Small materials laboratories and site offices need to crush short cylinders of mortar, stabilised soil and soft rock, and to read the force at which they break. Many have no press of their own and send specimens away. They need a hand-worked hydraulic test press that stands on an ordinary bench, unbolted, and needs no mains power to apply the load.

One operator loads a specimen from the front, pumps until it breaks, then lets the press return by itself for the next one. Rooms are dusty and grit falls on the machine daily. The force goes to a strain indicator that the laboratory already owns. Two people must be able to move the press.

It is a middle-priced product: cheaper than a motor-driven machine, but trusted for years. The maker is a small builder of laboratory machines. Fitters assemble by hand, and 150 a year will not pay for press dies.

| Need | Target or limit |
|---|---|
| Yearly volume | 150 |
| Specimens | 50 mm diameter, 50 to 100 mm high |
| Crushing force | at least 35 kN |
| Force if the operator pumps on | at most 55 kN |
| Room above a 100 mm specimen while loading | at least 15 mm |
| Specimen ends out of parallel (EN 12390-4) | follow up to 3° |
| Pump strokes to contact, 100 mm specimen | at most 25 |
| Hand force at full load | at most 250 N |
| Force reading, 4 to 35 kN | within 1% |
| Indicator input | 350 ohm strain bridge, 5 to 10 V |
| Height | at most 650 mm |
| Bench area, pump handle and cable off | at most 300 × 450 mm |
| Mass | at most 45 kg |

# The design

**What the press must survive**

The brief asks for 35 kN. I rate the press at 40 kN and set a relief valve at 46 kN. If someone screws the relief adjuster fully in, it stops at about 57 kN, so the frame is sized for that. The other load cases are a hand pushing down far in front of the base, and grit on every upward face.

**Carrying 40 kN without tilting the specimen**

1. *Two columns, not a C-frame.* A C-frame post would stand about 75 mm from the load line and carry 40 kN × 75 mm = 3 kNm of bending, which tilts the platens. Two columns share the force as tension: 20 kN on the 378 mm² left round the tapped ends of a 25 mm C45 bar is 53 MPa. Four columns would obstruct loading.

2. *Columns 170 mm apart.* From the centre outwards lie the reservoir (radius 37.5 mm), a 4.5 mm gap, a 25 mm return spring and a 5.5 mm gap to the column.

3. *Preloaded ends.* Each column has M12 class 12.9 screws drawn to 30 kN. At 57 kN a column carries 28.5 kN. A torque wrench can leave a quarter less preload, 22.5 kN, so closed joints aren't shown; the screws must be drawn to 40 kN. Short spigots centre the columns.

4. *A ribbed crosshead.* S355, 52 mm high, with a 16 mm floor and two 12 mm ribs. As a beam on 170 mm it sees 1.7 kNm at 40 kN, about 125 MPa at the ribs' top edges.

**Keeping an unbolted press on the bench**

5. *Heavy base, long feet.* With the hand 50 mm from the handle's end, 195 N acts about 323 mm in front of the base: 63 Nm. The weight, with its centre an estimated 110 mm behind that edge, resists with only 43 Nm, so the base alone would tip. Two flat outriggers reach 182 mm further forward. The tipping moment falls to about 28 Nm and the resisting one rises above 100 Nm.

**Few strokes against a light hand**

6. *38 mm bore, 12 mm plunger.* 40 kN on 1,134 mm² is 35.3 MPa. The plunger moves 11.1 mm and delivers 1.25 ml, which lifts the ram 1.1 mm. A 50 mm bore would lower the pressure but need 35 strokes for the 22 mm of approach. A 16 mm plunger would raise the hand force to about 347 N.

7. *Lever on a swinging link.* The plunger sees 40 kN × (12/38)² = 3,990 N. With a 20 mm arm and the hand at 409 mm, that is 195 N. On a fixed pivot the plunger's pin would swing 1.9 mm sideways, so the pivot sits on a link that leans instead. The handle, a 20 × 3 mm tube, pulls out.

8. *110 mm of ram stroke.* A 50 mm specimen between its bearing plates needs 72 mm. Full stroke takes 125 ml; the reservoir round the cylinder is filled with 180 ml.

9. *Valves in the jack base.* Two ball checks share one bore. A conical stem releases the oil. The relief poppet closes a 2 mm seat, so its spring holds 40.6 MPa × 3.14 mm² = 127 N at 46 kN.

10. *Return by springs.* Two extension springs pull the platen down, an estimated 105 N together with the ram at the bottom. Soft seals with 12 to 13% squeeze keep the drag low.

**Reading the specimen's force, not the jack's**

11. *A load cell above the specimen.* A pressure gauge on the jack would be cheaper. But springs and weight pull an estimated 170 N at test height, and the seals add friction: over 4% of a 4 kN reading, and changing with height. The cell sees none of this.

12. *16 mm waist in 42CrMo4.* 40 kN on 201 mm² is 199 MPa, or about 0.95 mm/m of strain. Four 350 ohm gauges, two along and two across, form the bridge. A 0.5 mm diaphragm closes the cell against dust.

**Faces that meet the specimen squarely**

13. *Spherical seat above.* The sphere's centre lies in the upper platen's face, so tilting does not shift that face sideways. It tilts 3.5°.

14. *Loose hardened bearing plates.* Two 60 mm squares, 11 mm thick, take the wear. Engraved rings centre specimen and plates.

**How each family is made at 150 a year**

- Base and crosshead: milled from plate, painted. The crosshead's channel runs out at both ends.
- Columns, cap, hinge pins, valve plug, seat, cell element and cell housing: turned. The outside threads of cap, valve plug and seat end in reliefs.
- Jack base: sand-cast ductile iron, then machined. It needs draft, fillets and stock on the end faces. Long drillings end in wells or ports where burrs can be reached.
- Cylinder and pump body: turned, bores ground. The cylinder's foot has a 15° lead-in with rounded edges for the piston seal.
- Ram: turned, ground, hard chromed. Plunger: turned, hardened, ground.
- Reservoir shell: spun from 2 mm sheet, which needs no press dies.
- Cheeks, bridge, link, brackets, nameplate, diaphragm and gaskets: laser-cut. Brackets are then bent. Cheeks, bridge and sleeve are welded, then painted.
- Platens and bearing plates: rings engraved, hardened; working surfaces ground.
- Release stem and relief poppet: turned, hardened, ground.
- Outriggers: sawn and milled. Carrying handle: bent from bar. Pump handle: cut from tube and chromed. Springs: coiled.
- Bought: screws, balls, O-rings, backing rings, gauges, gland, plugs, clips.

**Order of assembly**

1. Fit check balls, springs and plug, then the relief valve, into the jack base.
2. Put the seal on the ram and push the cylinder over it, foot first, so the seal passes no thread. Screw both into the jack base.
3. Add shell, gaskets and cap; the cap tightens on the cylinder's end, which sets the gaskets' squeeze.
4. Fit pump body, plunger, link and handle socket, then the lower platen.
5. Bond gauges and board into the cell, fit the housing, solder the cable, close the cell with the diaphragm and calibrate.
6. Join cell, carrying handle, seat and upper platen to the crosshead.
7. Screw columns, outriggers and spring anchors to the base. Add the jack, fit the release valve, fill with oil and hook on the springs.
8. Fit the crosshead and line up the jack. The relief is set on a rig.
9. Slide in lower plate, specimen and upper plate one at a time.

**Against the brief**

- Volume, 150: met; no piece needs a press die.
- Specimens, 50 to 100 mm high: met. The shortest takes about 65 strokes.
- Force, 35 kN: met, rated 40 kN.
- Pumping on, 55 kN: met as set, 46 kN. A fully misadjusted valve, under its cap nut, gives about 57 kN: a miss, and at about 500 bar too much for the 450 bar passage plug. The adjuster's land must grow by 1 mm, to stop it half a turn in, at about 49.5 kN.
- Loading room, 15 mm: met, 20.5 mm with both plates in and the upper platen hanging.
- Ends, 3°: met, 3.5°.
- Strokes, 25: met, 20.
- Hand force, 250 N: 195 N before friction; to be tested. The link leans up to 6.3°, which puts about 420 N sideways on the plunger.
- Reading, 1%: to be tested at calibration.
- Indicator: met for resistance, 350 ohm bridge. At 10 V each gauge sheds 71 mW, to be checked against its maker's limit.
- Height, 650 mm: met, 586 mm over the carrying handle.
- Bench area: met as drawn, about 263 × 397 mm; side grips and guard must keep within 300 × 450 mm.
- Mass, 45 kg: about 40 kg by calculation without guard and side grips; to be weighed with them.
- Cost: not costed; to be priced against a motor-driven machine before release.
- Years of use: not shown. The buyer must say how many tests a year, and jack base, cell and screws be checked for fatigue at that count.

Weak spots I accept: the sealed cell is replaced whole; the suction drilling is slender, 4.8 mm across and reaching 88 mm from the front face. Seal drag at break-out may come near the springs' pull, so the return needs stronger springs and a test.

Three weak spots I don't accept:

- Neither the ram nor the plunger has a wiper against grit, which falls daily on a press meant to last for years. Both need one, and the return springs must be made stronger to overcome the ram wiper's drag too; the return test is run with both changes in.
- The carrying handle is a thin 10 mm bar and there are no side grips, so two people could drop the 40 kg. Each side of the frame needs a grip for a whole hand, within the 300 mm of bench width.
- Nothing catches splinters when a specimen bursts in front of the operator. The press needs a clear guard round the specimen that opens for loading; guard and grips together have about 5 kg to spare.

The model that follows still lacks wipers, stronger springs, grips, guard, the longer adjuster land and the 40 kN screw preload, and I won't release it until all six are in.

design.py (build123d, millimetres) builds the pieces and their assembly, and ends with product, the parts list, where each made piece names the folder of its shop programs. Its other words: bodies: what moves as one, the first standing still; joins: how the copies of a body hold; joints: a tree, each at 0 in the pose drawn; stops: copies that meet at the end of a range; loops: pins that close a linkage; springs: their two ends; cables: drawn only; order: each copy with the way it comes from, and how far; show: about six seconds of the product at work; yearly: how many are made in a year; spec: the ratings, loads, sizes and flows of such a product. Part 1 of 2:

FILE: design.py
"""Hand-pumped 40 kN compression tester: a bottle jack in a two-column frame, under a load cell."""
from math import asin, cos, degrees, radians, sin, sqrt, tan

from build123d import *


RATED_N, RATED_BAR = 40000, 353
FIT, SLIP, REAM = 0.05, 0.1, 0.2  # close play, free play and a reamer's cut, on the diameter
M4_CLEAR, M5_CLEAR, M6_CLEAR, M10_CLEAR, M12_CLEAR = 4.5, 5.5, 6.6, 11, 13.5

# Frame
BASE_W, BASE_FRONT, BASE_BACK, BASE_H = 230, 140, 60, 58
COLUMN_D, COLUMN_X, COLUMN_L = 25, 85, 470
SPIGOT_D, SPIGOT_L, SOCKET_DEPTH = 18, 4, 4.5  # they centre columns and load cell
COUNTERBORE_D, COUNTERBORE_DEPTH = 20, 16  # under the base
HEAD_W, HEAD_DEPTH, HEAD_H, HEAD_END_H, HEAD_FLAT = 205, 90, 52, 28, 78
HEAD_FLOOR, HEAD_RIB, HEAD_ROOT = 16, 12, 2  # the channel between the ribs
HEAD_SINK = 22.4  # for an ISO 10642 M10 head, which leaves 32 mm for fingers under the carrying handle
HEAD_Z = BASE_H + COLUMN_L
GRIP_D, GRIP_X, GRIP_H, GRIP_BEND = 10, 60, 37, 20
RIGGER_T, RIGGER_H, RIGGER_L, RIGGER_BACK, RIGGER_BEVEL = 9, 25, 370, 48, (16, 12)
RIGGER_YS, RIGGER_Z = (-122, 28), 11.5
NAME_W, NAME_H, NAME_T, NAME_X, NAME_Z = 60, 36, 1, 27, 28

# Jack base; its heights count from its underside
FLANGE_W, FLANGE_FRONT, FLANGE_BACK, FLANGE_T, FLANGE_R = 94, 105, 44, 8, 9
JACK_SCREWS = [(x, y) for y in (-97, 35) for x in (-40, 40)]
BOSS_D, BLOCK_LEFT, BLOCK_RIGHT, BLOCK_FRONT, BLOCK_BACK, BLOCK_H, REAR_W = 82, -33, 17, 110, 50, 24, 24
DRAFT, ROUND, BLEND, END_STOCK = 2, 3, 2, 2.5
SPOT_D, SPOT_Z, SEAT_Z, SEAT_D, PUMP_SEAT_D = 10.5, 7, 23.5, 82.6, 23
REGISTER_D, REGISTER_Z, FLOOR_Z = 70.6, 32, 19
LUG_W, LUG_L, LUG_R, LUG_SLOT_Z = 22, 18, 8, 31
OIL_Z, CHECK_X, CROSS_Y, SUCTION_Y, DRAIN_R, PORT_R = 11.5, -20, -87.5, -22, 29.5, 15  # oil passages
WELL_D, PORT_D, RELIEF_PORT = 7, 5, 5  # the long drillings end in these, where a tool takes their burrs off
RELEASE_SWING, RELEASE_RISE, RELEASE_Z, RELEASE_L, RELEASE_BOSS = 30, 12, 5, 62, 20

# Cylinder, ram and reservoir
BORE, CYLINDER_D, CYLINDER_L, CAP_THREAD, FINE = 38, 48, 154, 42, 1.5
COLLAR, COLLAR_AF = (54, 18, 30), 50  # diameter, from, to; a 50 mm spanner draws the cylinder onto the floor with 150 Nm
FOOT_RECESS = (43, 0, 1.6)  # for the O-ring inside the cylinder's foot
LEAD_D, LEAD_ANGLE, LEAD_ROUND, LEAD_EDGE = 39.2, 15, 4, 0.2  # ISO 3601-2 lead-in for the piston seal, in the foot, with both edges rounded
CAP_MINOR, CYLINDER_MINOR = (d - 1.08 * FINE for d in (CAP_THREAD, CYLINDER_D))
RAM_D, RAM_L, RAM_DISH, PISTON_L, RAM_OUT = 33, 178, 32, 30, 22
RAM_GROOVE = (32.8, 5, 10.2)  # squeezes the seal 13%, so that the springs overcome its drag
SHELL_D, SHELL_H, SHELL_T, SHELL_HOLE, DOME_H, DOME_R, DOME_EDGE = 75, 151.5, 2, 45.5, 26, 45, 5
GASKET_T, GASKET_SET = 2.5, 2  # free, and with the cap tight on the cylinder's end
SHELL_GASKET, CAP_GASKET = (SHELL_D + 3, REGISTER_D + 0.2, GASKET_T), (SHELL_HOLE + 9, SHELL_HOLE, GASKET_T)
CAP_D, CAP_RIM, CAP_TOP_D, CAP_H, CAP_IN = 56, 4.5, 49, 10, 20
FILLER_D, FILLER_Z = 8, 118
SHELL_TOP = SEAT_Z + GASKET_SET + SHELL_H
CAP_Z = SHELL_TOP + GASKET_SET
CAP_SHOULDER = FLOOR_Z + CYLINDER_L - CAP_Z
STROKE = CAP_Z - CAP_IN - PISTON_L - FLOOR_Z

# Pump and handle
PUMP_X, PUMP_Y, PUMP_D, PUMP_H = -15, -75, 22, 43
PUMP_FLOOR, PUMP_PORT, PUMP_THREAD, PUMP_IN, PUMP_WASHER = 3.5, 6, 14, 9, 1.5  # the port takes a 6 mm hexagon key
PLUNGER_D, PLUNGER_L, PLUNGER_EYE, PLUNGER_GROOVE = 12, 59, 51, (8.7, 4, 7.6)
PLUNGER_HEAD, PLUNGER_NECK, PLUNGER_CHAMFER = 18, 43, 5  # the head carries the eye, and lies on two flats between the cheeks
PIN_D, ARM, GAP, CHEEK_T, CHEEK_R, CHEEK_NOSE = 8, 20, 12.8, 3, 9, 45
LINK_L, LINK_W, LINK_T, LINK_LEAN = 42, 14, 12, 4
BRIDGE_AT, BRIDGE_L = 4, 9  # the bridge spaces the cheeks, and ends the upstroke on the back of the link
SLEEVE_D, SLEEVE_L, SLEEVE_BORE, SLEEVE_TAIL, SLEEVE_UP, SLEEVE_FLOOR = 25, 66, 20.5, 7, 22, 4
HANDLE_D, HANDLE_WALL, HANDLE_L, HANDLE_DROOP, HANDLE_SWING = 20, 3, 462, 8, 33  # wall behind the chamfered mouth
PIVOT_GRIP, LUG_GRIP, PLUNGER_FLATS = GAP + 2 * CHEEK_T + 0.6, LUG_W + 0.6, GAP - 0.6

# Valves: bores from the mouth inward, as (diameter, depth)
OUTLET_ROOM, OUTLET_D, INLET_D, INLET_DEPTH = (9, 25), 7, 5, 44
OUTLET_BALL, INLET_BALL, BALL_LIFT, SPRING_HOLE, SPRING_FLOOR = 8, 6, 1.5, 4.2, 9
GLAND_BORE, CHECK_GLAND, RELEASE_GLAND, RELIEF_GLAND = 12, 6.5, 12, 8.5
RELEASE_ROOM, RELEASE_SEAT = (9, 34), 4
RELIEF_ROOM, RELIEF_SEAT, RELIEF_LIFT, POPPET_STEM, POPPET_COLLAR, POPPET_L = (9, 38), 2, 1, 4, 5, 31
VALVE_THREAD, STEM_THREAD, STEM_LAND, PLUG_LAND = 10, -23, (-10.5, -4), 5.5
ADJUSTER_L, ADJUSTER_OUT, ADJUSTER_LAND, ADJUSTER_FLOOR, LOCK_NUT = 15, 12, (-7, -2), 5, 5
SLOT_W, SLOT_DEPTH, EXPANDER = 1.5, 1.5, (5, 6.5)
STEM_D, STEM_OUT, KNOB_D, KNOB_T, HUB_D, HUB_L, HUB_AT, KNOB_PIN = 10, 34, 31, 10, 16, 12, 18, 6

# Platens, specimen and return springs
PLATEN_D, LOWER_T, UPPER_T, NECK_D, NECK_L = 100, 17, 9, 20, 6
NECK_IN, STUD_D, STUD_L = 14, 10, 12.5  # the neck bears on the floor of the ram's bore; studs hold lower platen and seat
RINGS, RING_W, RING_DEPTH = (51, 61, 85), 1, 0.3  # they centre the specimen, and a bearing plate by its sides and corners
PLATE_W, PLATE_T, SPECIMEN_D, SPECIMEN_H = 60, 11, 50, 100
BALL_R, BALL_BOSS, BALL_TOP, BALL_TILT, KEEPER_GROOVE = 33, 48, 28, 3.5, (39, 13, 20)  # sphere centred in the platen's face
CUP_D, CUP_H, CUP_TOP_D, CUP_CONE, CUP_GAP, CUP_BORE, KEEPER_Z = 86, 24, 62, 8, 3, 52, 4.5
KEEPER_ANGLES, CUP_DEPTH = range(-15, 345, 90), BALL_TOP + 1.5 - CUP_GAP - UPPER_T
SPRING_X, SPRING_D, SPRING_WIRE, EYE_D = 54.5, 25, 2.5, 3.3
BRACKET_T, BRACKET_W, BRACKET_IN, BRACKET_H, BRACKET_EYE, BRACKET_SCREW = 3, 14, 32, 16, 12, 41
ANCHOR_D, ANCHOR_IN, ANCHOR_H, ANCHOR_HEAD, ANCHOR_EYE = 6, 8, 16, 8, 12
RAM_Z = BASE_H + FLOOR_Z + RAM_OUT
LOWER_Z = RAM_Z + RAM_L + NECK_L
SPRING_L = LOWER_Z - BRACKET_EYE - BASE_H - ANCHOR_EYE

# Load cell
CELL_D, CELL_H, CELL_BORE, CELL_GAP, CELL_TOP, CELL_SCREW_Z = 62, 70, 52, 1.5, 69.5, 62.5
WAIST_D, WAIST_R, CELL_FLANGE, FOOT_D = 16, 3, 21, 32
DIAPHRAGM_D, DIAPHRAGM_HOLE, DIAPHRAGM_T = 57, 27, 0.5  # it closes the cell and leads side loads from the foot into the housing
OUTLET_Z, OUTLET_X, OUTLET_SEAT, SPACER_D, SPACER_BORE, SPACER_L, GLAND_THREAD, CABLE_D = 33, 29.5, 19.5, 19, 10.5, 9.5, 10, 6
BOARD_D, BOARD_HOLE, BOARD_SLOT, BOARD_T = 50, 24, 17, 1.6
GAUGE_ANGLES, GAUGE_H, GAUGE_PAD_R, CORE_PAD_R = (45, 135, 225, 315), 9, 15, 19.5
GAUGE_PADS, CORE_PADS = ((50, 68), (118, 136), (224, 242), (292, 310)), (142, 159, 192, 218)  # degrees
TIE_Z, TIE_CABLE, PLUG_AT, PLUG_LEAN = 438, (-4, 15), (-113, 20, 149), 15
CELL_Z = HEAD_Z - CELL_H
UPPER_Z = CELL_Z - CUP_H - CUP_GAP - UPPER_T

X, Y, Z = Vector(1, 0, 0), Vector(0, 1, 0), Vector(0, 0, 1)
ON_FLOOR = (Align.CENTER, Align.CENTER, Align.MIN)


def polar(r, angle, z=0):
    return Vector(r * cos(radians(angle)), r * sin(radians(angle)), z)


def facing(at, way):
    return Plane(at, z_dir=way).location


def drill_point(d, to=0):
    """Length of a 118 degree point between two diameters."""
    return (d - to) / 2 / tan(radians(59))


def seat_depth(room, seat):
    """Depth of the edge where a drilled room narrows to its seat."""
    return room[1] + drill_point(room[0], seat)


def ball_rise(ball, ring):
    """Height of a ball's centre over the ring that it lies on."""
    return sqrt(ball**2 - ring**2) / 2


def link_lean(rise):
    """Degrees that the link leans, with the handle so many degrees above level."""
    return degrees(asin(sin(radians(LINK_LEAN)) + ARM / LINK_L * (cos(radians(HANDLE_DROOP)) - cos(radians(rise)))))


def plunger_height(rise):
    """Height of the plunger's pin over the lug's."""
    return LINK_L * cos(radians(link_lean(rise))) + ARM * sin(radians(rise))


HANDLE_RISE = HANDLE_SWING - HANDLE_DROOP
PUMP_STROKE = plunger_height(HANDLE_RISE) - plunger_height(-HANDLE_DROOP)
LINK_BACK = Rot(0, 0, 180 - HANDLE_RISE - link_lean(HANDLE_RISE)) * Pos(LINK_W / 2, BRIDGE_AT)  # on the cheek, at the top of the stroke
RELEASE_WAY = polar(cos(radians(RELEASE_RISE)), RELEASE_SWING - 90, sin(radians(RELEASE_RISE)))
RELEASE = Plane(Z * RELEASE_Z + RELEASE_WAY * RELEASE_L, x_dir=polar(1, RELEASE_SWING), z_dir=RELEASE_WAY)
CHECK = Plane((CHECK_X, -BLOCK_FRONT, OIL_Z), x_dir=X, z_dir=-Y)
RELIEF = Plane((0, BLOCK_BACK, OIL_Z), x_dir=X, z_dir=Y)
PUMP_Z = SEAT_Z + PUMP_WASHER
HANDLE_WAY = Vector(0, -cos(radians(HANDLE_DROOP)), -sin(radians(HANDLE_DROOP)))
LINK_WAY = Vector(0, -sin(radians(LINK_LEAN)), cos(radians(LINK_LEAN)))
PLUNGER_PIN = Vector(PUMP_X, PUMP_Y, PUMP_Z + PUMP_FLOOR + PLUNGER_EYE)
LINK_PIN = PLUNGER_PIN - HANDLE_WAY * ARM
LUG_PIN = LINK_PIN - LINK_WAY * LINK_L
OUTLET_AT = seat_depth(OUTLET_ROOM, OUTLET_D) - ball_rise(OUTLET_BALL, OUTLET_D)
INLET_AT = seat_depth((OUTLET_D - REAM, INLET_DEPTH), INLET_D) - ball_rise(INLET_BALL, INLET_D)
RELIEF_AT = seat_depth(RELIEF_ROOM, RELIEF_SEAT)
PLUG_L = OUTLET_AT - ball_rise(OUTLET_BALL, SPRING_HOLE) - BALL_LIFT
INLET_SPRING_AT = INLET_AT - ball_rise(INLET_BALL, 3.8)

# Coil springs: outside diameter, wire, fitted length
RETURN_SPRING = (SPRING_D, SPRING_WIRE, SPRING_L)
INLET_SPRING = (4.4, 0.3, INLET_SPRING_AT - OUTLET_AT - ball_rise(OUTLET_BALL, 3.8))
OUTLET_SPRING = (4, 0.4, OUTLET_AT - ball_rise(OUTLET_BALL, 3.2) - SPRING_FLOOR)
RELIEF_SPRING = (8.4, 1.5, RELIEF_AT - POPPET_COLLAR - ADJUSTER_L)  # set on a rig to open at 46 kN; a turn is 7 kN


def hole(at, along, d, depth, **more):
    return dict(at=Vector(at), along=Vector(along), d=d, depth=depth, **more)


def stepped(mouth, steps):
    """Holes in line, each going on from the floor of the one before."""
    starts = [0] + [depth for _, depth, *_ in steps]
    return [hole(mouth.origin - mouth.z_dir * start, -mouth.z_dir, d, depth - start, **dict(*more))
            for start, (d, depth, *more) in zip(starts, steps)]


def reamed(d, depth, **more):
    return (d - REAM, depth, dict(ream=d, **more))


def valve_bore(gland, room, thread_end, *seats):
    """A seat for an O-ring, a room with a thread at its start, and the valve seats behind it, which are reamed and then coined with a ball."""
    return [reamed(GLAND_BORE, gland, countersink=GLAND_BORE + 1),
            (*room, dict(tap=VALVE_THREAD, pitch=1, tap_depth=thread_end - gland)), *[reamed(*seat) for seat in seats]]


BASE_TOP_HOLES = [hole((x, y, BASE_H), -Z, 4.2, 15, tap=5, tap_depth=12) for x, y in JACK_SCREWS + [(-SPRING_X, 0), (SPRING_X, 0)]]
BASE_SIDE_HOLES = [hole((s * BASE_W / 2, y, RIGGER_Z), -X * s, 5, 16, tap=6, tap_depth=13) for s in (-1, 1) for y in RIGGER_YS] + [
    hole((s * NAME_X, -BASE_FRONT, NAME_Z), Y, 1.6, 7, tap=2, tap_depth=5.5) for s in (-1, 1)]
RIGGER_HOLES = [hole((y, RIGGER_Z, RIGGER_T), -Z, M6_CLEAR, RIGGER_T + 1) for y in RIGGER_YS]
JACK_HOLES = [
    *stepped(Plane((BLOCK_LEFT, CROSS_Y, OIL_Z), z_dir=-X), [EXPANDER, (4.2, -BLOCK_LEFT)]),
    *stepped(CHECK, valve_bore(CHECK_GLAND, OUTLET_ROOM, 20, (OUTLET_D, INLET_DEPTH), (INLET_D, INLET_DEPTH + 5))
             + [(INLET_D - REAM, BLOCK_FRONT + SUCTION_Y)]),
    *stepped(Plane((0, -BLOCK_FRONT, OIL_Z), z_dir=-Y), [(6.8, 64, dict(tap=8, pitch=1.25, tap_depth=14)), (6.7, BLOCK_FRONT - PORT_R - 1.5)]),
    *stepped(RELIEF, valve_bore(RELIEF_GLAND, RELIEF_ROOM, 19, (RELIEF_SEAT, BLOCK_BACK - RELIEF_PORT))),  # its seat is cut by stepped tools with 8 mm shanks
    hole((CHECK_X, SUCTION_Y, REGISTER_Z), -Z, WELL_D, REGISTER_Z - OIL_Z + 3),
    *[hole((0, y, FLOOR_Z), -Z, PORT_D, FLOOR_Z - OIL_Z + 2) for y in (-PORT_R, RELIEF_PORT)],
    hole(polar(PORT_R, RELEASE_SWING - 90, FLOOR_Z), -Z, PORT_D, 13.5),
    *[hole(polar(DRAIN_R, a, REGISTER_Z), -Z, 3, REGISTER_Z - OIL_Z) for a in (RELEASE_SWING - 90, 90)],
    hole(LUG_PIN - X * LUG_W / 2, X, 7.8, LUG_W, ream=PIN_D)]
RELEASE_BORE = valve_bore(RELEASE_GLAND, RELEASE_ROOM, 25, (RELEASE_SEAT, RELEASE_L - PORT_R))
RELEASE_HOLES = stepped(RELEASE, RELEASE_BORE)
PUMP_HOLE = hole((PUMP_X, PUMP_Y, SEAT_Z), -Z, 13, 11, tap=PUMP_THREAD, pitch=1, tap_depth=9.3)
VENT_HOLES = [hole((0, CYLINDER_D / 2, CYLINDER_L - 17.5), -Y, 2, 4)]  # vents the rod side at the thread's relief, which no seal touches
RAM_HOLE = hole((0, 0, RAM_L - NECK_IN), -Z, 8.5, 17.5, tap=STUD_D, tap_depth=15)
CAP_HOLES = [hole(polar(20.5, a, CAP_H), -Z, 4, 3.5) for a in (0, 180)]  # for a pin spanner
SHELL_HOLES = [hole((0, SHELL_D / 2, SHELL_TOP - SHELL_T - FILLER_Z), -Y, FILLER_D, 4)]
PLUNGER_HOLES = [hole((-PLUNGER_FLATS / 2, 0, PLUNGER_EYE), X, 7.8, PLUNGER_FLATS + 1, ream=PIN_D)]
LINK_HOLES = [hole((x, 0, LINK_T), -Z, 7.8, LINK_T + 1, ream=PIN_D) for x in (0, LINK_L)]
CHEEK_HOLES = [hole((x, 0, CHEEK_T), -Z, 7.8, CHEEK_T + 1, ream=PIN_D) for x in (0, ARM)]
STEM_HOLES = [hole((-STEM_D / 2, 0, HUB_AT + KNOB_PIN), X, 3, STEM_D)]
KNOB_BORE = hole((0, 0, 0), Z, STEM_D, STEM_OUT - HUB_AT + 1)
KNOB_HOLES = [hole((-HUB_D / 2, 0, KNOB_PIN), X, 3, HUB_D)]
LOWER_HOLES = [hole((s * BRACKET_SCREW, 0, 0), Z, 3.3, 11, tap=4, tap_depth=9) for s in (-1, 1)]
KEEPERS = [Plane(polar(CUP_D / 2, a, KEEPER_Z), z_dir=polar(1, a)) for a in KEEPER_ANGLES]
CUP_HOLES = [h for mouth in KEEPERS for h in stepped(mouth, [(M4_CLEAR, 8), (3.3, 21, dict(tap=4, tap_depth=11.5))])]
BRACKET_HOLES = [hole((SPRING_X + BRACKET_T / 2, 0, -BRACKET_EYE), -X, EYE_D, BRACKET_T + 1)]
ANCHOR_HOLES = [hole((-ANCHOR_D / 2, 0, ANCHOR_EYE), X, EYE_D, ANCHOR_D)]
HOUSING_HOLES = [hole(polar(CELL_D / 2, a, CELL_SCREW_Z), -polar(1, a), 3.3, 8, tap=4, tap_depth=6.5) for a in range(0, 360, 90)]


def turn(*outline, mode=Mode.ADD):
    """Revolves an outline of (diameter, z) about the z axis."""
    revolve(Face(Wire.make_polygon([(d / 2, 0, z) for d, z in outline])), Axis.Z, mode=mode)


def ring(outer, inner, low, high, mode=Mode.ADD):
    turn((inner, low), (outer, low), (outer, high), (inner, high), mode=mode)


def groove(d, low, high):
    ring(2 * PLATEN_D, d, low, high, Mode.SUBTRACT)


def drill(holes):
    """Drilled holes with their points; threads at the major diameter."""
    for h in holes:
        d, tip = h.get("ream", h["d"]), h["depth"] + drill_point(h["d"])
        top = h.get("tap", d)
        sunk = h.get("countersink", top)
        outline = [(0, -0.5), (sunk, -0.5)] + [(sunk, 0), (top, (sunk - top) / 2)] * (sunk > top)
        outline += [(top, h["tap_depth"]), (d, h["tap_depth"])] if "tap" in h else []
        outline += [(d, tip - drill_point(d)), (0, tip)]
        bit = Solid.revolve(Face(Wire.make_polygon([(w / 2, 0, z) for w, z in outline])), 360, Axis.Z)
        add(bit.moved(facing(h["at"], h["along"])), mode=Mode.SUBTRACT)


def bore(at, d, low, high):
    with Locations([(x, y, low) for x, y in at]):
        Cylinder(d / 2, high - low, align=ON_FLOOR, mode=Mode.SUBTRACT)


def rims(piece, d):
    return piece.edges().filter_by(GeomType.CIRCLE).filter_by(lambda edge: abs(2 * edge.radius - d) < 0.01)


def driver_slot(z=0):
    with Locations((0, 0, z)):
        Box(2 * GLAND_BORE, SLOT_W, 2 * SLOT_DEPTH, mode=Mode.SUBTRACT)


def centring_rings(diameters, z, up=1):
    with Locations((0, 0, z + up * (RING_W / 2 - RING_DEPTH))):
        for d in diameters:
            Torus(d / 2, RING_W / 2, mode=Mode.SUBTRACT)


def make_ring(outer, inner, height):
    with BuildPart() as piece:
        ring(outer, inner, 0, height)
    return piece.part


def make_spring(outer, wire, length):
    return make_ring(outer, outer - 2 * wire, length)


# Frame

COLUMNS = [(-COLUMN_X, 0), (COLUMN_X, 0)]
GRIP_LEGS = [(-GRIP_X, 0), (GRIP_X, 0)]
GRIP_HOLES = [hole((x, y, 0), Z, 4.2, 12, tap=5, tap_depth=10) for x, y in GRIP_LEGS]
HEAD_SOCKETS = COLUMNS + [(0, 0)]
HEAD_HOLES = ((COLUMNS, M12_CLEAR), (GRIP_LEGS, M5_CLEAR))
SUNK_HOLES = [hole((0, 0, HEAD_FLOOR), -Z, M10_CLEAR, HEAD_FLOOR - SOCKET_DEPTH + 1, countersink=HEAD_SINK)]


def make_base():
    with BuildPart() as piece:
        with Locations((0, (BASE_BACK - BASE_FRONT) / 2)):
            Box(BASE_W, BASE_FRONT + BASE_BACK, BASE_H, align=ON_FLOOR)
        bore(COLUMNS, M12_CLEAR, 0, BASE_H)
        bore(COLUMNS, COUNTERBORE_D, 0, COUNTERBORE_DEPTH)
        bore(COLUMNS, SPIGOT_D, BASE_H - SOCKET_DEPTH, BASE_H)
        drill(BASE_TOP_HOLES + BASE_SIDE_HOLES)
    return piece.part


COLUMN_HOLES = [hole((0, 0, z), way, 10.2, 34, tap=12, tap_depth=29) for z, way in ((-SPIGOT_L, Z), (COLUMN_L + SPIGOT_L, -Z))]

def make_column():
    d = SPIGOT_D - FIT
    with BuildPart() as piece:
        turn((0, -SPIGOT_L), (d - 1, -SPIGOT_L), (d, 0.5 - SPIGOT_L), (d, 0), (COLUMN_D, 0), (COLUMN_D, COLUMN_L / 2), (0, COLUMN_L / 2))
        mirror(about=Plane.XY.offset(COLUMN_L / 2))
        drill(COLUMN_HOLES)
    return piece.part


def make_crosshead():
    with BuildPart() as piece:
        with BuildSketch(Plane.XZ):
            Polygon((0, 0), (HEAD_W / 2, 0), (HEAD_W / 2, HEAD_END_H), (HEAD_FLAT / 2, HEAD_H), (0, HEAD_H), align=None)
            mirror(about=Plane.YZ)
        extrude(amount=HEAD_DEPTH / 2, both=True)
        with BuildSketch(Plane.YZ):
            with Locations((0, HEAD_FLOOR + HEAD_H / 2)):
                RectangleRounded(HEAD_DEPTH - 2 * HEAD_RIB, HEAD_H, HEAD_ROOT)
        extrude(amount=HEAD_W, both=True, mode=Mode.SUBTRACT)
        bore(HEAD_SOCKETS, SPIGOT_D, 0, SOCKET_DEPTH)
        for at, d in HEAD_HOLES:
            bore(at, d, 0, HEAD_FLOOR)
        drill(SUNK_HOLES)
    return piece.part


def make_carrying_handle():
    with BuildPart() as piece:
        with BuildLine(Plane.XZ):
            FilletPolyline((-GRIP_X, 0), (-GRIP_X, GRIP_H), (GRIP_X, GRIP_H), (GRIP_X, 0), radius=GRIP_BEND)
        with BuildSketch():
            with Locations(GRIP_LEGS[0]):
                Circle(GRIP_D / 2)
        sweep()
        drill(GRIP_HOLES)
    return piece.part


def make_outrigger():
    tip, (run, drop) = RIGGER_BACK - RIGGER_L, RIGGER_BEVEL
    with BuildPart() as piece:
        with BuildSketch():
            Polygon((tip, 0), (RIGGER_BACK, 0), (RIGGER_BACK, RIGGER_H), (tip + run, RIGGER_H), (tip, RIGGER_H - drop), align=None)
        extrude(amount=RIGGER_T)
        drill(RIGGER_HOLES)
    return piece.part


def make_nameplate():
    with BuildPart() as piece:
        with BuildSketch():
            RectangleRounded(NAME_W, NAME_H, 2)
        extrude(amount=NAME_T)
        bore([(-NAME_X, 0), (NAME_X, 0)], 2.4, 0, NAME_T)
    return piece.part


# Jack

def jack_casting():
    """Valve block, release boss, flange and link lug, as they leave the sand."""
    front, flat = -BLOCK_FRONT - END_STOCK, RELEASE_BOSS / 2
    with BuildPart() as boss:
        with BuildSketch(RELEASE.offset(-RELEASE_L / 2)) as face:
            with Locations((0, flat)):
                Trapezoid(RELEASE_BOSS + 1.5, 3 * flat, 90 - DRAFT, align=(Align.CENTER, Align.MAX))
            fillet(face.vertices().sort_by(Axis.Y)[-2:], flat - 0.5)
        extrude(amount=RELEASE_L / 2)
        split(bisect_by=Plane.XY)
    with BuildPart() as flange:
        with BuildSketch():
            with Locations((0, (FLANGE_BACK - FLANGE_FRONT) / 2)):
                RectangleRounded(FLANGE_W, FLANGE_BACK + FLANGE_FRONT, FLANGE_R)
        extrude(amount=FLANGE_T, taper=DRAFT)
        fillet(flange.edges().group_by(Axis.Z)[-1], ROUND)
    with BuildPart() as piece:
        with BuildSketch() as plan:
            Circle(BOSS_D / 2)
            with Locations((BLOCK_LEFT, front)):
                Rectangle(BLOCK_RIGHT - BLOCK_LEFT, -front, align=Align.MIN)
            Rectangle(REAR_W, BLOCK_BACK + END_STOCK, align=(Align.CENTER, Align.MIN))
            Rectangle(RELEASE_BOSS + 7, RELEASE_L - 7, rotation=RELEASE_SWING + 180, align=(Align.CENTER, Align.MIN))
            fillet(plan.vertices(), ROUND + 1)
        extrude(amount=BLOCK_H, taper=DRAFT)
        fillet(piece.edges().group_by(Axis.Z)[-1], ROUND)
        add(flange.part)
        fillet([e for e in piece.edges(Select.NEW) if e.center().Z > 0], BLEND)
        with BuildSketch(Plane.XY.offset(BLOCK_H)):
            with Locations((PUMP_X, LUG_PIN.Y)):
                Rectangle(LUG_W, LUG_L)
        extrude(amount=LUG_PIN.Z + LUG_R - BLOCK_H, taper=DRAFT)
        fillet(piece.faces().filter_by(Plane.XY).sort_by(Axis.Z)[-2].inner_wires()[0].edges(), BLEND)
        fillet(piece.edges().group_by(Axis.Z)[-1].filter_by(Axis.X), LUG_R - 0.5)
        add(boss.part)
    return piece.part


def make_jack_base():
    with BuildPart() as piece:
        add(jack_casting())
        split(bisect_by=CHECK, keep=Keep.BOTTOM)
        split(bisect_by=RELIEF, keep=Keep.BOTTOM)
        bore([(0, 0)], SEAT_D, SEAT_Z, REGISTER_Z)
        ring(REGISTER_D, 0, SEAT_Z, REGISTER_Z)
        turn((0, FLOOR_Z), (CYLINDER_MINOR, FLOOR_Z), (CYLINDER_MINOR, FLOOR_Z + 1.5), (CYLINDER_D + 0.5, FLOOR_Z + 1.5),
             (CYLINDER_D + 0.5, FLOOR_Z + 4.5), (CYLINDER_D, FLOOR_Z + 4.5), (CYLINDER_D, REGISTER_Z), (0, REGISTER_Z), mode=Mode.SUBTRACT)
        bore([(PUMP_X, PUMP_Y)], PUMP_SEAT_D, SEAT_Z, REGISTER_Z)
        bore(JACK_SCREWS, SPOT_D, SPOT_Z, BLOCK_H)
        bore(JACK_SCREWS, M5_CLEAR, 0, SPOT_Z)
        with Locations((PUMP_X, LUG_PIN.Y, LUG_SLOT_Z)):
            Box(GAP, 2 * LUG_L, LINK_L, align=ON_FLOOR, mode=Mode.SUBTRACT)
        drill(JACK_HOLES + RELEASE_HOLES + [PUMP_HOLE])
    return piece.part


def make_cylinder(grinding_stock=0):
    top, (collar, low, high), (recess, _, depth), d = CYLINDER_L, COLLAR, FOOT_RECESS, BORE - 2 * grinding_stock
    mouth, throat = (LEAD_D / 2, depth), (d / 2, depth + (LEAD_D - d) / 2 / tan(radians(LEAD_ANGLE)))
    with BuildPart() as piece:
        turn((d, 0), (CYLINDER_D - 2, 0), (CYLINDER_D - 2, 2), (CYLINDER_D, 3), (CYLINDER_D, low), (collar, low), (collar, high),
             (CYLINDER_D, high), (CYLINDER_D, top - 1), (CYLINDER_D - 2, top), (CAP_THREAD, top),
             (CAP_THREAD, top - 19), (CAP_MINOR, top - 19), (d, top - 23))
        add(socket(COLLAR_AF, 0, top), mode=Mode.INTERSECT)
        groove(CYLINDER_D - 2.2, low - 3, low)
        with BuildSketch(Plane.XZ) as foot:
            Polygon((0, 0), (recess / 2, 0), (recess / 2, depth), mouth, throat, (d / 2, top), (0, top), align=None)
            fillet(foot.vertices().sort_by_distance(mouth)[0], LEAD_EDGE)
            fillet(foot.vertices().sort_by_distance(throat)[0], LEAD_ROUND)
        revolve(axis=Axis.Z, mode=Mode.SUBTRACT)
        bore([(0, 0)], CAP_THREAD + 0.5, top - 19, top - 16)
        drill(VENT_HOLES)
    return piece.part


def make_ram():
    piston, rod = BORE - SLIP, RAM_D - SLIP
    with BuildPart() as piece:
        turn((0, 1), (RAM_DISH, 1), (RAM_DISH, 0), (piston - 2, 0), (piston, 1), (piston, PISTON_L), (rod, PISTON_L),
             (rod, RAM_L - 2), (rod - 2, RAM_L), (0, RAM_L))
        groove(*RAM_GROOVE)
        bore([(0, 0)], NECK_D, RAM_L - NECK_IN, RAM_L)
        drill([RAM_HOLE])
    return piece.part


def make_shell():
    """Mouth up, with z = 0 inside the lip."""
    r, top = SHELL_D / 2, -SHELL_T
    with BuildPart() as piece:
        with BuildSketch(Plane.XZ) as half:
            with BuildLine():
                wall = Polyline((0, top), (0, top + SHELL_H), (r, top + SHELL_H), (r, top + DOME_H))
                dome = RadiusArc(wall @ 1, (r - DOME_R + sqrt(DOME_R**2 - DOME_H**2), top), DOME_R)
                Line(dome @ 1, (0, top))
            make_face()
            fillet(half.vertices().group_by(Axis.Y)[0].sort_by(Axis.X)[-1], DOME_EDGE)
        revolve(axis=Axis.Z)
        offset(amount=-SHELL_T, openings=piece.faces().sort_by(Axis.Z)[-1])
        bore([(0, 0)], SHELL_HOLE, top, 0)
        drill(SHELL_HOLES)
    return piece.part


CAP_GROOVE = (36.4, 1, 3.7)  # squeezes the rod seal 12%


def make_cap():
    """Its shoulder passes through the shell and is drawn tight on the cylinder's end."""
    neck = SHELL_HOLE - 0.5
    with BuildPart() as piece:
        turn((RAM_D + 1, -CAP_IN), (CAP_THREAD - 2, -CAP_IN), (CAP_THREAD, 1 - CAP_IN), (CAP_THREAD, CAP_SHOULDER), (neck, CAP_SHOULDER),
             (neck, 0), (CAP_D, 0), (CAP_D, CAP_RIM - 2), (CAP_D - 4, CAP_RIM), (CAP_TOP_D, CAP_RIM), (CAP_TOP_D, CAP_H - 1),
             (CAP_TOP_D - 2, CAP_H), (RAM_D, CAP_H), (RAM_D, 1.5 - CAP_IN))
        groove(CAP_THREAD - 2.3, CAP_SHOULDER - 3, CAP_SHOULDER)
        bore([(0, 0)], *CAP_GROOVE)
        drill(CAP_HOLES)
    return piece.part


def make_pump_body():
    with BuildPart() as piece:
        turn((PUMP_PORT, -PUMP_IN), (PUMP_THREAD - 1.4, -PUMP_IN), (PUMP_THREAD, 0.7 - PUMP_IN), (PUMP_THREAD, 0), (PUMP_D, 0), (PUMP_D, PUMP_H - 1),
             (PUMP_D - 2, PUMP_H), (PLUNGER_D + 1.5, PUMP_H), (PLUNGER_D, PUMP_H - 2), (PLUNGER_D, PUMP_FLOOR), (PUMP_PORT, PUMP_FLOOR))
        groove(PUMP_THREAD - 1.6, -2, 0)
        add(socket(PUMP_PORT, -PUMP_IN, PUMP_FLOOR), mode=Mode.SUBTRACT)
    return piece.part


def make_plunger():
    d = PLUNGER_D - FIT
    with BuildPart() as piece:
        turn((0, 0), (d - 2, 0), (d, 1), (d, PLUNGER_NECK), (PLUNGER_HEAD, PLUNGER_NECK + (PLUNGER_HEAD - PLUNGER_D) / 2),
             (PLUNGER_HEAD, PLUNGER_L - PLUNGER_CHAMFER), (PLUNGER_HEAD - 2 * PLUNGER_CHAMFER, PLUNGER_L), (0, PLUNGER_L))
        Box(PLUNGER_FLATS, 2 * PLUNGER_HEAD, PLUNGER_L, align=ON_FLOOR, mode=Mode.INTERSECT)
        groove(*PLUNGER_GROOVE)
        drill(PLUNGER_HOLES)
    return piece.part


def make_link():
    with BuildPart() as piece:
        with BuildSketch():
            SlotCenterPoint((LINK_L / 2, 0), (0, 0), LINK_W)
        extrude(amount=LINK_T)
        drill(LINK_HOLES)
    return piece.part


def make_cheek():
    top = SLEEVE_UP - sqrt(SLEEVE_D**2 - GAP**2) / 2
    tail = [(LINK_BACK * Pos(x, y)).position for x, y in ((CHEEK_T, 0), (CHEEK_T, BRIDGE_L), (0, BRIDGE_L))]
    with BuildPart() as piece:
        with BuildSketch() as side:
            Polygon((-CHEEK_R, -CHEEK_R), (ARM + 4, -CHEEK_R), (CHEEK_NOSE, top - 2), (CHEEK_NOSE, top), (2 - SLEEVE_TAIL, top), *tail, align=None)
            fillet(side.vertices().group_by(Axis.Y)[0], CHEEK_R)
        extrude(amount=CHEEK_T)
        drill(CHEEK_HOLES)
    return piece.part


def make_bridge():
    with BuildPart() as piece:
        Box(GAP, BRIDGE_L, CHEEK_T, align=(Align.CENTER, Align.MIN, Align.MIN))
    return piece.part


def make_sleeve():
    with BuildPart() as piece:
        turn((0, 0), (SLEEVE_D - 4, 0), (SLEEVE_D, 2), (SLEEVE_D, SLEEVE_L - 0.5), (SLEEVE_D - 1, SLEEVE_L), (0, SLEEVE_L))
        bore([(0, 0)], SLEEVE_BORE, SLEEVE_FLOOR, SLEEVE_L)
    return piece.part


def make_handle():
    inside = HANDLE_D - 2 * HANDLE_WALL
    with BuildPart() as piece:
        turn((inside, 0), (HANDLE_D - 1, 0), (HANDLE_D, 0.5), (HANDLE_D, HANDLE_L - 0.5), (HANDLE_D - 1, HANDLE_L),
             (inside + 2, HANDLE_L), (inside, HANDLE_L - 2))
    return piece.part


def make_pin(grip):
    d, end = PIN_D - FIT, -grip - 3
    with BuildPart() as piece:
        turn((0, end), (d - 1, end), (d, end + 0.5), (d, 0), (11, 0), (11, 1.2), (8, 2.5), (0, 2.5))
        groove(6, -grip - 0.75, -grip)  # for a DIN 6799 clip
    return piece.part


# Valves; z = 0 is the mouth of the bore

PLUG_GROOVE, STEM_GROOVE, ADJUSTER_GROOVE = (9.6, -4.8, -2.8), (9.6, -9, -7), (9.6, -5.5, -3.5)


def make_valve_plug():
    """Its cone is drawn tight on the step of the bore."""
    land, neck = GLAND_BORE - FIT, seat_depth((GLAND_BORE - REAM, CHECK_GLAND), VALVE_THREAD)
    with BuildPart() as piece:
        turn((0, 0), (land - 1, 0), (land, -0.5), (land, -PLUG_LAND), (VALVE_THREAD + 1, drill_point(1) - neck), (VALVE_THREAD, -neck),
             (VALVE_THREAD, 0.7 - PLUG_L), (VALVE_THREAD - 1.4, -PLUG_L), (0, -PLUG_L))
        groove(VALVE_THREAD - 1.6, -neck - 1.5, -neck)
        groove(*PLUG_GROOVE)
        bore([(0, 0)], SPRING_HOLE, -PLUG_L, -SPRING_FLOOR)
        driver_slot()
    return piece.part


def needle(seat, z, d):
    """A 60 degree point that closes a seat at the height z."""
    return [(0, z - seat / 4 * sqrt(3)), (seat / 2, z - seat / 4 * sqrt(3)), (d, z + (d - seat) / 2 * sqrt(3))]


STEM_TIP, POPPET_TIP = needle(RELEASE_SEAT, -seat_depth(RELEASE_ROOM, RELEASE_SEAT), 6), needle(RELIEF_SEAT, 0, 5)


def make_release_stem():
    land, d, (low, high) = GLAND_BORE - SLIP, STEM_D - FIT, STEM_LAND
    with BuildPart() as piece:
        turn(*STEM_TIP, (6, STEM_THREAD), (VALVE_THREAD - 1.4, STEM_THREAD),
             (VALVE_THREAD, STEM_THREAD + 0.7), (VALVE_THREAD, low), (land, low), (land, high), (d, high), (d, STEM_OUT - 0.5), (d - 1, STEM_OUT), (0, STEM_OUT))
        groove(VALVE_THREAD - 1.6, low - 2, low)
        groove(*STEM_GROOVE)
        drill(STEM_HOLES)
    return piece.part


def make_knob():
    top = HUB_L + KNOB_T
    with BuildPart() as piece:
        turn((0, 0), (HUB_D - 1, 0), (HUB_D, 0.5), (HUB_D, HUB_L), (KNOB_D - 1.6, HUB_L), (KNOB_D, HUB_L + 0.8),
             (KNOB_D, top - 0.8), (KNOB_D - 1.6, top), (0, top))
        drill([KNOB_BORE] + KNOB_HOLES)
    return piece.part


def make_poppet():
    d = POPPET_STEM - FIT
    with BuildPart() as piece:
        turn(*POPPET_TIP, (5, 3), (7, 3), (7, POPPET_COLLAR), (d, POPPET_COLLAR), (d, POPPET_L - 0.5), (d - 1, POPPET_L), (0, POPPET_L))
    return piece.part


def make_adjuster():
    """Its land meets the step of the bore after a turn and a half, at 57 kN, with the poppet still free to lift."""
    land, d, (low, high) = GLAND_BORE - SLIP, VALVE_THREAD, ADJUSTER_LAND
    with BuildPart() as piece:
        turn((0, ADJUSTER_OUT), (d - 1.4, ADJUSTER_OUT), (d, ADJUSTER_OUT - 0.7), (d, high), (land, high), (land, low), (d, low),
             (d, 0.7 - ADJUSTER_L), (d - 1.4, -ADJUSTER_L), (0, -ADJUSTER_L))
        groove(d - 1.6, high, high + 2)
        groove(d - 1.6, low - 2, low)
        groove(*ADJUSTER_GROOVE)
        bore([(0, 0)], POPPET_STEM, -ADJUSTER_L, -ADJUSTER_FLOOR)
        driver_slot(ADJUSTER_OUT)
    return piece.part


# Platens and return

def make_lower_platen():
    d, end = NECK_D - FIT, -NECK_L - NECK_IN
    with BuildPart() as piece:
        turn((0, end - STUD_L), (STUD_D - 2, end - STUD_L), (STUD_D, end - STUD_L + 1), (STUD_D, end), (d - 1, end), (d, end + 0.5), (d, 0),
             (PLATEN_D - 1.6, 0), (PLATEN_D, 0.8), (PLATEN_D, LOWER_T - 0.8), (PLATEN_D - 1.6, LOWER_T), (0, LOWER_T))
        fillet(rims(piece, d).sort_by(Axis.Z)[-1], 2)
        groove(STUD_D - 2.2, end - 2.5, end)
        centring_rings(RINGS, LOWER_T)
        drill(LOWER_HOLES)
    return piece.part


def make_upper_platen(grinding_stock=0):
    with BuildPart() as piece:
        ring(BALL_BOSS, 0, 0, BALL_TOP)
        Sphere(BALL_R + grinding_stock, mode=Mode.INTERSECT)
        groove(*KEEPER_GROOVE)
        turn((0, 0), (PLATEN_D - 1.6, 0), (PLATEN_D, 0.8), (PLATEN_D, UPPER_T - 0.8), (PLATEN_D - 1.6, UPPER_T), (0, UPPER_T))
        fillet(rims(piece, BALL_BOSS).sort_by(Axis.Z)[0], 1)
        centring_rings(RINGS, 0, -1)
    return piece.part

def make_platen_seat(grinding_stock=0):
    centre = -CUP_GAP - UPPER_T
    with BuildPart() as hollow:
        ring(CUP_BORE, 0, 0, CUP_DEPTH)
        with Locations((0, 0, centre)):
            Sphere(BALL_R - grinding_stock, mode=Mode.INTERSECT)
    with BuildPart() as piece:
        turn((0, 0), (CUP_D - 1.6, 0), (CUP_D, 0.8), (CUP_D, CUP_H - CUP_CONE), (CUP_TOP_D, CUP_H), (STUD_D, CUP_H),
             (STUD_D, CUP_H + STUD_L - 1), (STUD_D - 2, CUP_H + STUD_L), (0, CUP_H + STUD_L))
        groove(STUD_D - 2.2, CUP_H, CUP_H + 2.5)
        add(hollow.part, mode=Mode.SUBTRACT)
        drill(CUP_HOLES)
    return piece.part


def make_bearing_plate():
    with BuildPart() as piece:
        with BuildSketch():
            RectangleRounded(PLATE_W, PLATE_W, 1)
        extrude(amount=PLATE_T)
        centring_rings(RINGS[:1], PLATE_T)
    return piece.part


def make_spring_bracket():
    """Its top lies at z = 0, and x counts from the ram's axis."""
    outer, inner = SPRING_X + BRACKET_T / 2, SPRING_X - BRACKET_T / 2
    with BuildPart() as piece:
        with BuildSketch(Plane.XZ) as side:
            Polygon((BRACKET_IN, 0), (BRACKET_IN, -BRACKET_T), (inner, -BRACKET_T), (inner, -BRACKET_H), (outer, -BRACKET_H), (outer, 0), align=None)
            fillet(side.vertices().sort_by_distance((outer, 0))[0], 2 * BRACKET_T)
            fillet(side.vertices().sort_by_distance((inner, -BRACKET_T))[0], BRACKET_T)
        extrude(amount=BRACKET_W / 2, both=True)
        bore([(BRACKET_SCREW, 0)], M4_CLEAR, -BRACKET_T, 0)
        drill(BRACKET_HOLES)
    return piece.part


def make_spring_anchor():
    neck = ANCHOR_H - ANCHOR_HEAD
    with BuildPart() as piece:
        turn((0, -ANCHOR_IN), (3.8, -ANCHOR_IN), (5, 0.6 - ANCHOR_IN), (5, neck), (ANCHOR_D, neck),
             (ANCHOR_D, ANCHOR_H - 0.5), (ANCHOR_D - 1, ANCHOR_H), (0, ANCHOR_H))
        drill(ANCHOR_HOLES)
    return piece.part


# Load cell

ELEMENT_HOLES = [hole((0, 0, 0), Z, 8.5, 17.5, tap=STUD_D, tap_depth=15), hole((0, 0, CELL_H + SPIGOT_L), -Z, 8.5, 18.5, tap=STUD_D, tap_depth=15.5)]


def make_cell_element(grinding_stock=0):
    head, d, top = CELL_BORE - FIT, SPIGOT_D - FIT, CELL_H + SPIGOT_L
    ledge, under, face = CELL_GAP + DIAPHRAGM_T, CELL_H - CELL_FLANGE, CELL_H + grinding_stock
    with BuildPart() as piece:
        turn((0, 0), (DIAPHRAGM_HOLE - 1, 0), (DIAPHRAGM_HOLE, 0.5), (DIAPHRAGM_HOLE, ledge), (FOOT_D, ledge), (FOOT_D, CELL_FLANGE),
             (WAIST_D, CELL_FLANGE), (WAIST_D, under), (head - 1, under), (head, under + 0.5), (head, CELL_H - 0.5 - grinding_stock), (head - 1, face),
             (d, face), (d, top - 0.5), (d - 1, top), (0, top))
        fillet(rims(piece, WAIST_D), WAIST_R)
        drill(ELEMENT_HOLES)
    return piece.part


def make_diaphragm():
    return make_ring(DIAPHRAGM_D - 2 * SLIP, DIAPHRAGM_HOLE + 2 * SLIP, DIAPHRAGM_T)


def make_cell_housing():
    top = CELL_TOP
    with BuildPart() as piece:
        turn((CELL_BORE, CELL_GAP), (CELL_D - 2, CELL_GAP), (CELL_D, CELL_GAP + 1), (CELL_D, top - 1), (CELL_D - 2, top),
             (CELL_BORE + 1, top), (CELL_BORE, top - 0.5))
        bore([(0, 0)], DIAPHRAGM_D, CELL_GAP, CELL_GAP + DIAPHRAGM_T)
        with Locations(facing((-OUTLET_X, 0, OUTLET_Z), -X)):
            Cylinder(OUTLET_SEAT / 2, 5, align=ON_FLOOR, mode=Mode.SUBTRACT)
            Cylinder(GLAND_THREAD / 2, 14, mode=Mode.SUBTRACT)  # M10 x 1 for the cable gland
        drill(HOUSING_HOLES)
    return piece.part


def make_gland_spacer():
    with BuildPart() as piece:
        turn((SPACER_BORE, 0), (SPACER_D, 0), (SPACER_D, SPACER_L - 1), (SPACER_D - 2, SPACER_L), (SPACER_BORE, SPACER_L))
    return piece.part


def make_board():
    with BuildPart() as piece:
        with BuildSketch():
            Circle(BOARD_D / 2)
            Circle(BOARD_HOLE / 2, mode=Mode.SUBTRACT)
            Rectangle(BOARD_D, BOARD_SLOT, align=(Align.MIN, Align.CENTER), mode=Mode.SUBTRACT)
        extrude(amount=BOARD_T)
    return piece.part


# Bought parts: outer sizes without their small details

def socket(af, low, high):
    with BuildSketch(Plane.XY.offset(low), mode=Mode.PRIVATE) as key:
        RegularPolygon(af / 2, 6, major_radius=False)
    return Solid.extrude(key.sketch.face(), Z * (high - low))


def make_cap_screw(d, length):
    head, key = {4: (7, 3), 5: (8.5, 4), 6: (10, 5), 12: (18, 10)}[d]
    with BuildPart() as piece:
        turn((0, -length), (d, -length), (d, 0), (head, 0), (head, 0.9 * d), (head - 0.2 * d, d), (0, d))
        add(socket(key, 0.45 * d, d), mode=Mode.SUBTRACT)
    return piece.part


def make_round_screw(d, length, head, height, key):
    with BuildPart() as piece:
        turn((0, -length), (d, -length), (d, 0), (head, 0), (head, height / 4), (0.8 * head, 0.7 * height), (head / 2, height), (0, height))
        add(socket(key, height / 3, height), mode=Mode.SUBTRACT)
    return piece.part


def make_sunk_screw(d, length, head, key):
    with BuildPart() as piece:
        turn((0, -length), (d, -length), (d, (d - head) / 2), (head, 0), (0, 0))
        add(socket(key, -0.4 * d, 0), mode=Mode.SUBTRACT)
    return piece.part


def make_set_screw(d, length):
    with BuildPart() as piece:
        ring(d, 0, -length, 0)
        add(socket(d / 2, -d / 2, 0), mode=Mode.SUBTRACT)
    return piece.part


def make_nut(d, af, height):
    with BuildPart() as piece:
        add(socket(af, 0, height))
        bore([(0, 0)], d, 0, height)
    return piece.part


def make_cap_nut(d, af, height):
    with BuildPart() as piece:
        add(socket(af, 0, 0.8 * d))
        ring(af - 1, 0, 0, height)
        fillet(piece.edges().sort_by(Axis.Z)[-1], 0.45 * (af - 1))
        bore([(0, 0)], d, 0, 1.2 * d)
    return piece.part


def make_split_ring(outer, inner, height, gap=0.3):
    with BuildPart() as piece:
        ring(outer, inner, 0, height)
        Box(outer, gap, height, align=(Align.MIN, Align.CENTER, Align.MIN), mode=Mode.SUBTRACT)
    return piece.part


def make_o_ring(inside, cord):
    return Torus((inside + cord) / 2, cord / 2)


def make_filler_plug():
    with BuildPart() as piece:
        turn((0, -6), (7, -6), (FILLER_D + 1.8, -3), (FILLER_D + 0.8, -2.4), (FILLER_D + 0.8, 0), (13, 0), (13, 4), (0, 4))
        fillet(piece.edges().sort_by(Axis.Z)[-1], 2.5)
        bore([(0, 0)], 3.5, -2, 4)
    return piece.part


def make_gauge():  # two measure along the waist and two across it
    with BuildPart() as piece:
        with BuildSketch(Plane.XZ):
            with Locations((WAIST_D / 2, 0)):
                Rectangle(0.3, GAUGE_H, align=(Align.MIN, Align.CENTER))
        revolve(axis=Axis.Z, revolution_arc=44)
    return piece.part


def make_gland():
    with BuildPart() as piece:
        turn((0, -14), (10, -14), (10, 0), (12, 0), (12, 6), (14, 6), (14, 15), (10, 17.5), (0, 17.5))
        add([socket(15, 0, 4), socket(15, 6, 13)])
        bore([(0, 0)], CABLE_D, -14, 17.5)
    return piece.part


def make_cable_tie():
    with BuildPart() as piece:
        with BuildSketch(mode=Mode.PRIVATE) as bundle:
            Circle(COLUMN_D / 2)
            with Locations(TIE_CABLE):
                Circle(CABLE_D / 2)
            make_hull()
        with BuildSketch():
            offset(bundle.sketch, 1)
            with Locations((-COLUMN_D / 2 - 2, 0)):
                Rectangle(4, 4.5)
                Rectangle(7, 1, align=(Align.MAX, Align.CENTER))
            add(bundle.sketch, mode=Mode.SUBTRACT)
        extrude(amount=2.5)
    return piece.part


def make_cable_plug():
    with BuildPart() as piece:
        turn((0, 0), (9, 0), (9, -6), (14, -7), (16, -9), (16, -14), (13, -15), (13, -18), (19, -24), (19, -42), (21, -42), (21, -54),
             (18, -54), (18, -64), (16, -64), (16, -56), (0, -56))
    return piece.part


def middle(groove):
    return (groove[1] + groove[2]) / 2


if __name__ == "__main__":
    jack, cell = Pos(0, 0, BASE_H), Pos(0, 0, CELL_Z)
    check, release, relief = (jack * mouth.location for mouth in (CHECK, RELEASE, RELIEF))
    lever = jack * Plane(LINK_PIN, x_dir=HANDLE_WAY, z_dir=-X).location
    sleeve = lever * Pos(-SLEEVE_TAIL, SLEEVE_UP) * Rot(0, 90, 0)
    pump = jack * Pos(PUMP_X, PUMP_Y, PUMP_Z)
    gallery = jack * facing((0, -BLOCK_FRONT, OIL_Z), -Y)
    outlet = cell * facing((-OUTLET_X, 0, OUTLET_Z), -X)
    board = cell * Pos(0, 0, CELL_H - CELL_FLANGE) * Rot(180, 0, 0)
    pins = [jack * facing(at + X * grip / 2, X) for at, grip in ((LINK_PIN, PIVOT_GRIP), (PLUNGER_PIN, PIVOT_GRIP), (LUG_PIN, LUG_GRIP))]
    riggers = [facing((s * (BASE_W / 2 + RIGGER_T), y, RIGGER_Z), X * s) for s in (-1, 1) for y in RIGGER_YS]
    sides, flip = [Rot(0, 0, a) for a in (180, 0)], Rot(180, 0, 0)
    column, outrigger, cheek, plate = make_column(), make_outrigger(), make_cheek(), make_bearing_plate()
    bracket, anchor, spring, pin = make_spring_bracket(), make_spring_anchor(), make_spring(*RETURN_SPRING), make_pin(PIVOT_GRIP)
    assembly = Compound(children=[
        Location() * make_base(),  # Base-1
        *[Pos(x, y, BASE_H) * column for x, y in COLUMNS],  # Column
        *[Pos(x, y, COUNTERBORE_DEPTH) * flip * make_cap_screw(12, 60) for x, y in COLUMNS],  # Base screw
        Pos(0, 0, HEAD_Z) * make_crosshead(),  # Crosshead-1
        *[Pos(x, y, HEAD_Z + HEAD_FLOOR) * make_ring(24, 13, 2.5) for x, y in COLUMNS],  # Head washer
        *[Pos(x, y, HEAD_Z + HEAD_FLOOR + 2.5) * make_cap_screw(12, 40) for x, y in COLUMNS],  # Head screw
        Pos(0, 0, HEAD_Z + HEAD_FLOOR) * make_carrying_handle(),  # Carrying handle-1
        *[Pos(x, y, HEAD_Z) * flip * make_ring(10, 5.3, 1) for x, y in GRIP_LEGS],  # Grip washer
        *[Pos(x, y, HEAD_Z - 1) * flip * make_cap_screw(5, 25) for x, y in GRIP_LEGS],  # Grip screw
        *[Plane.YZ.offset(x).location * outrigger for x in (-BASE_W / 2 - RIGGER_T, BASE_W / 2)],  # Outrigger
        *[place * make_ring(12, 6.4, 1.6) for place in riggers],  # Outrigger washer
        *[place * Pos(0, 0, 1.6) * make_cap_screw(6, 20) for place in riggers],  # Outrigger screw
        Pos(0, -BASE_FRONT, NAME_Z) * Rot(90, 0, 0) * make_nameplate(),  # Nameplate-1
        *[facing((x, -BASE_FRONT - NAME_T, NAME_Z), -Y) * make_round_screw(2, 5, 4, 1.6, 1.3) for x in (-NAME_X, NAME_X)],  # Nameplate screw
        jack * make_jack_base(),  # Jack base-1
        *[jack * Pos(x, y, SPOT_Z) * make_cap_screw(5, 16) for x, y in JACK_SCREWS],  # Jack screw
        jack * Pos(0, 0, FLOOR_Z + middle(FOOT_RECESS)) * make_o_ring(39, 2),  # Cylinder seal-1
        jack * Pos(0, 0, FLOOR_Z) * make_cylinder(),  # Cylinder-1
        Pos(0, 0, RAM_Z) * make_ram(),  # Ram-1
        Pos(0, 0, RAM_Z + middle(RAM_GROOVE) - 0.75) * make_o_ring(32, 3),  # Piston seal-1
        Pos(0, 0, RAM_Z + RAM_GROOVE[2] - 1.5) * make_split_ring(BORE, RAM_GROOVE[0], 1.5),  # Piston backing ring-1
        jack * Pos(0, 0, SEAT_Z) * make_ring(*SHELL_GASKET),  # Shell gasket-1
        jack * Pos(0, 0, SHELL_TOP - SHELL_T) * flip * make_shell(),  # Reservoir shell-1
        jack * Pos(0, 0, SHELL_TOP) * make_ring(*CAP_GASKET),  # Cap gasket-1
        jack * Pos(0, 0, CAP_Z) * make_cap(),  # Cap-1
        jack * Pos(0, 0, CAP_Z + middle(CAP_GROOVE)) * make_o_ring(32.5, 2),  # Rod seal-1
        jack * facing((0, -SHELL_D / 2, FILLER_Z), -Y) * make_filler_plug(),  # Filler plug-1
        pump * Pos(0, 0, -PUMP_WASHER) * make_ring(18, PUMP_THREAD + 0.2, PUMP_WASHER),  # Pump washer-1
        pump * make_pump_body(),  # Pump body-1
        pump * Pos(0, 0, PUMP_FLOOR) * make_plunger(),  # Plunger-1
        pump * Pos(0, 0, PUMP_FLOOR + middle(PLUNGER_GROOVE) - 0.6) * make_o_ring(8.5, 2),  # Plunger seal-1
        pump * Pos(0, 0, PUMP_FLOOR + PLUNGER_GROOVE[2] - 1.2) * make_split_ring(PLUNGER_D, PLUNGER_GROOVE[0], 1.2),  # Plunger backing ring-1
        jack * Plane(LUG_PIN + X * LINK_T / 2, x_dir=LINK_WAY, z_dir=-X).location * make_link(),  # Link-1
        sleeve * make_sleeve(),  # Socket sleeve-1
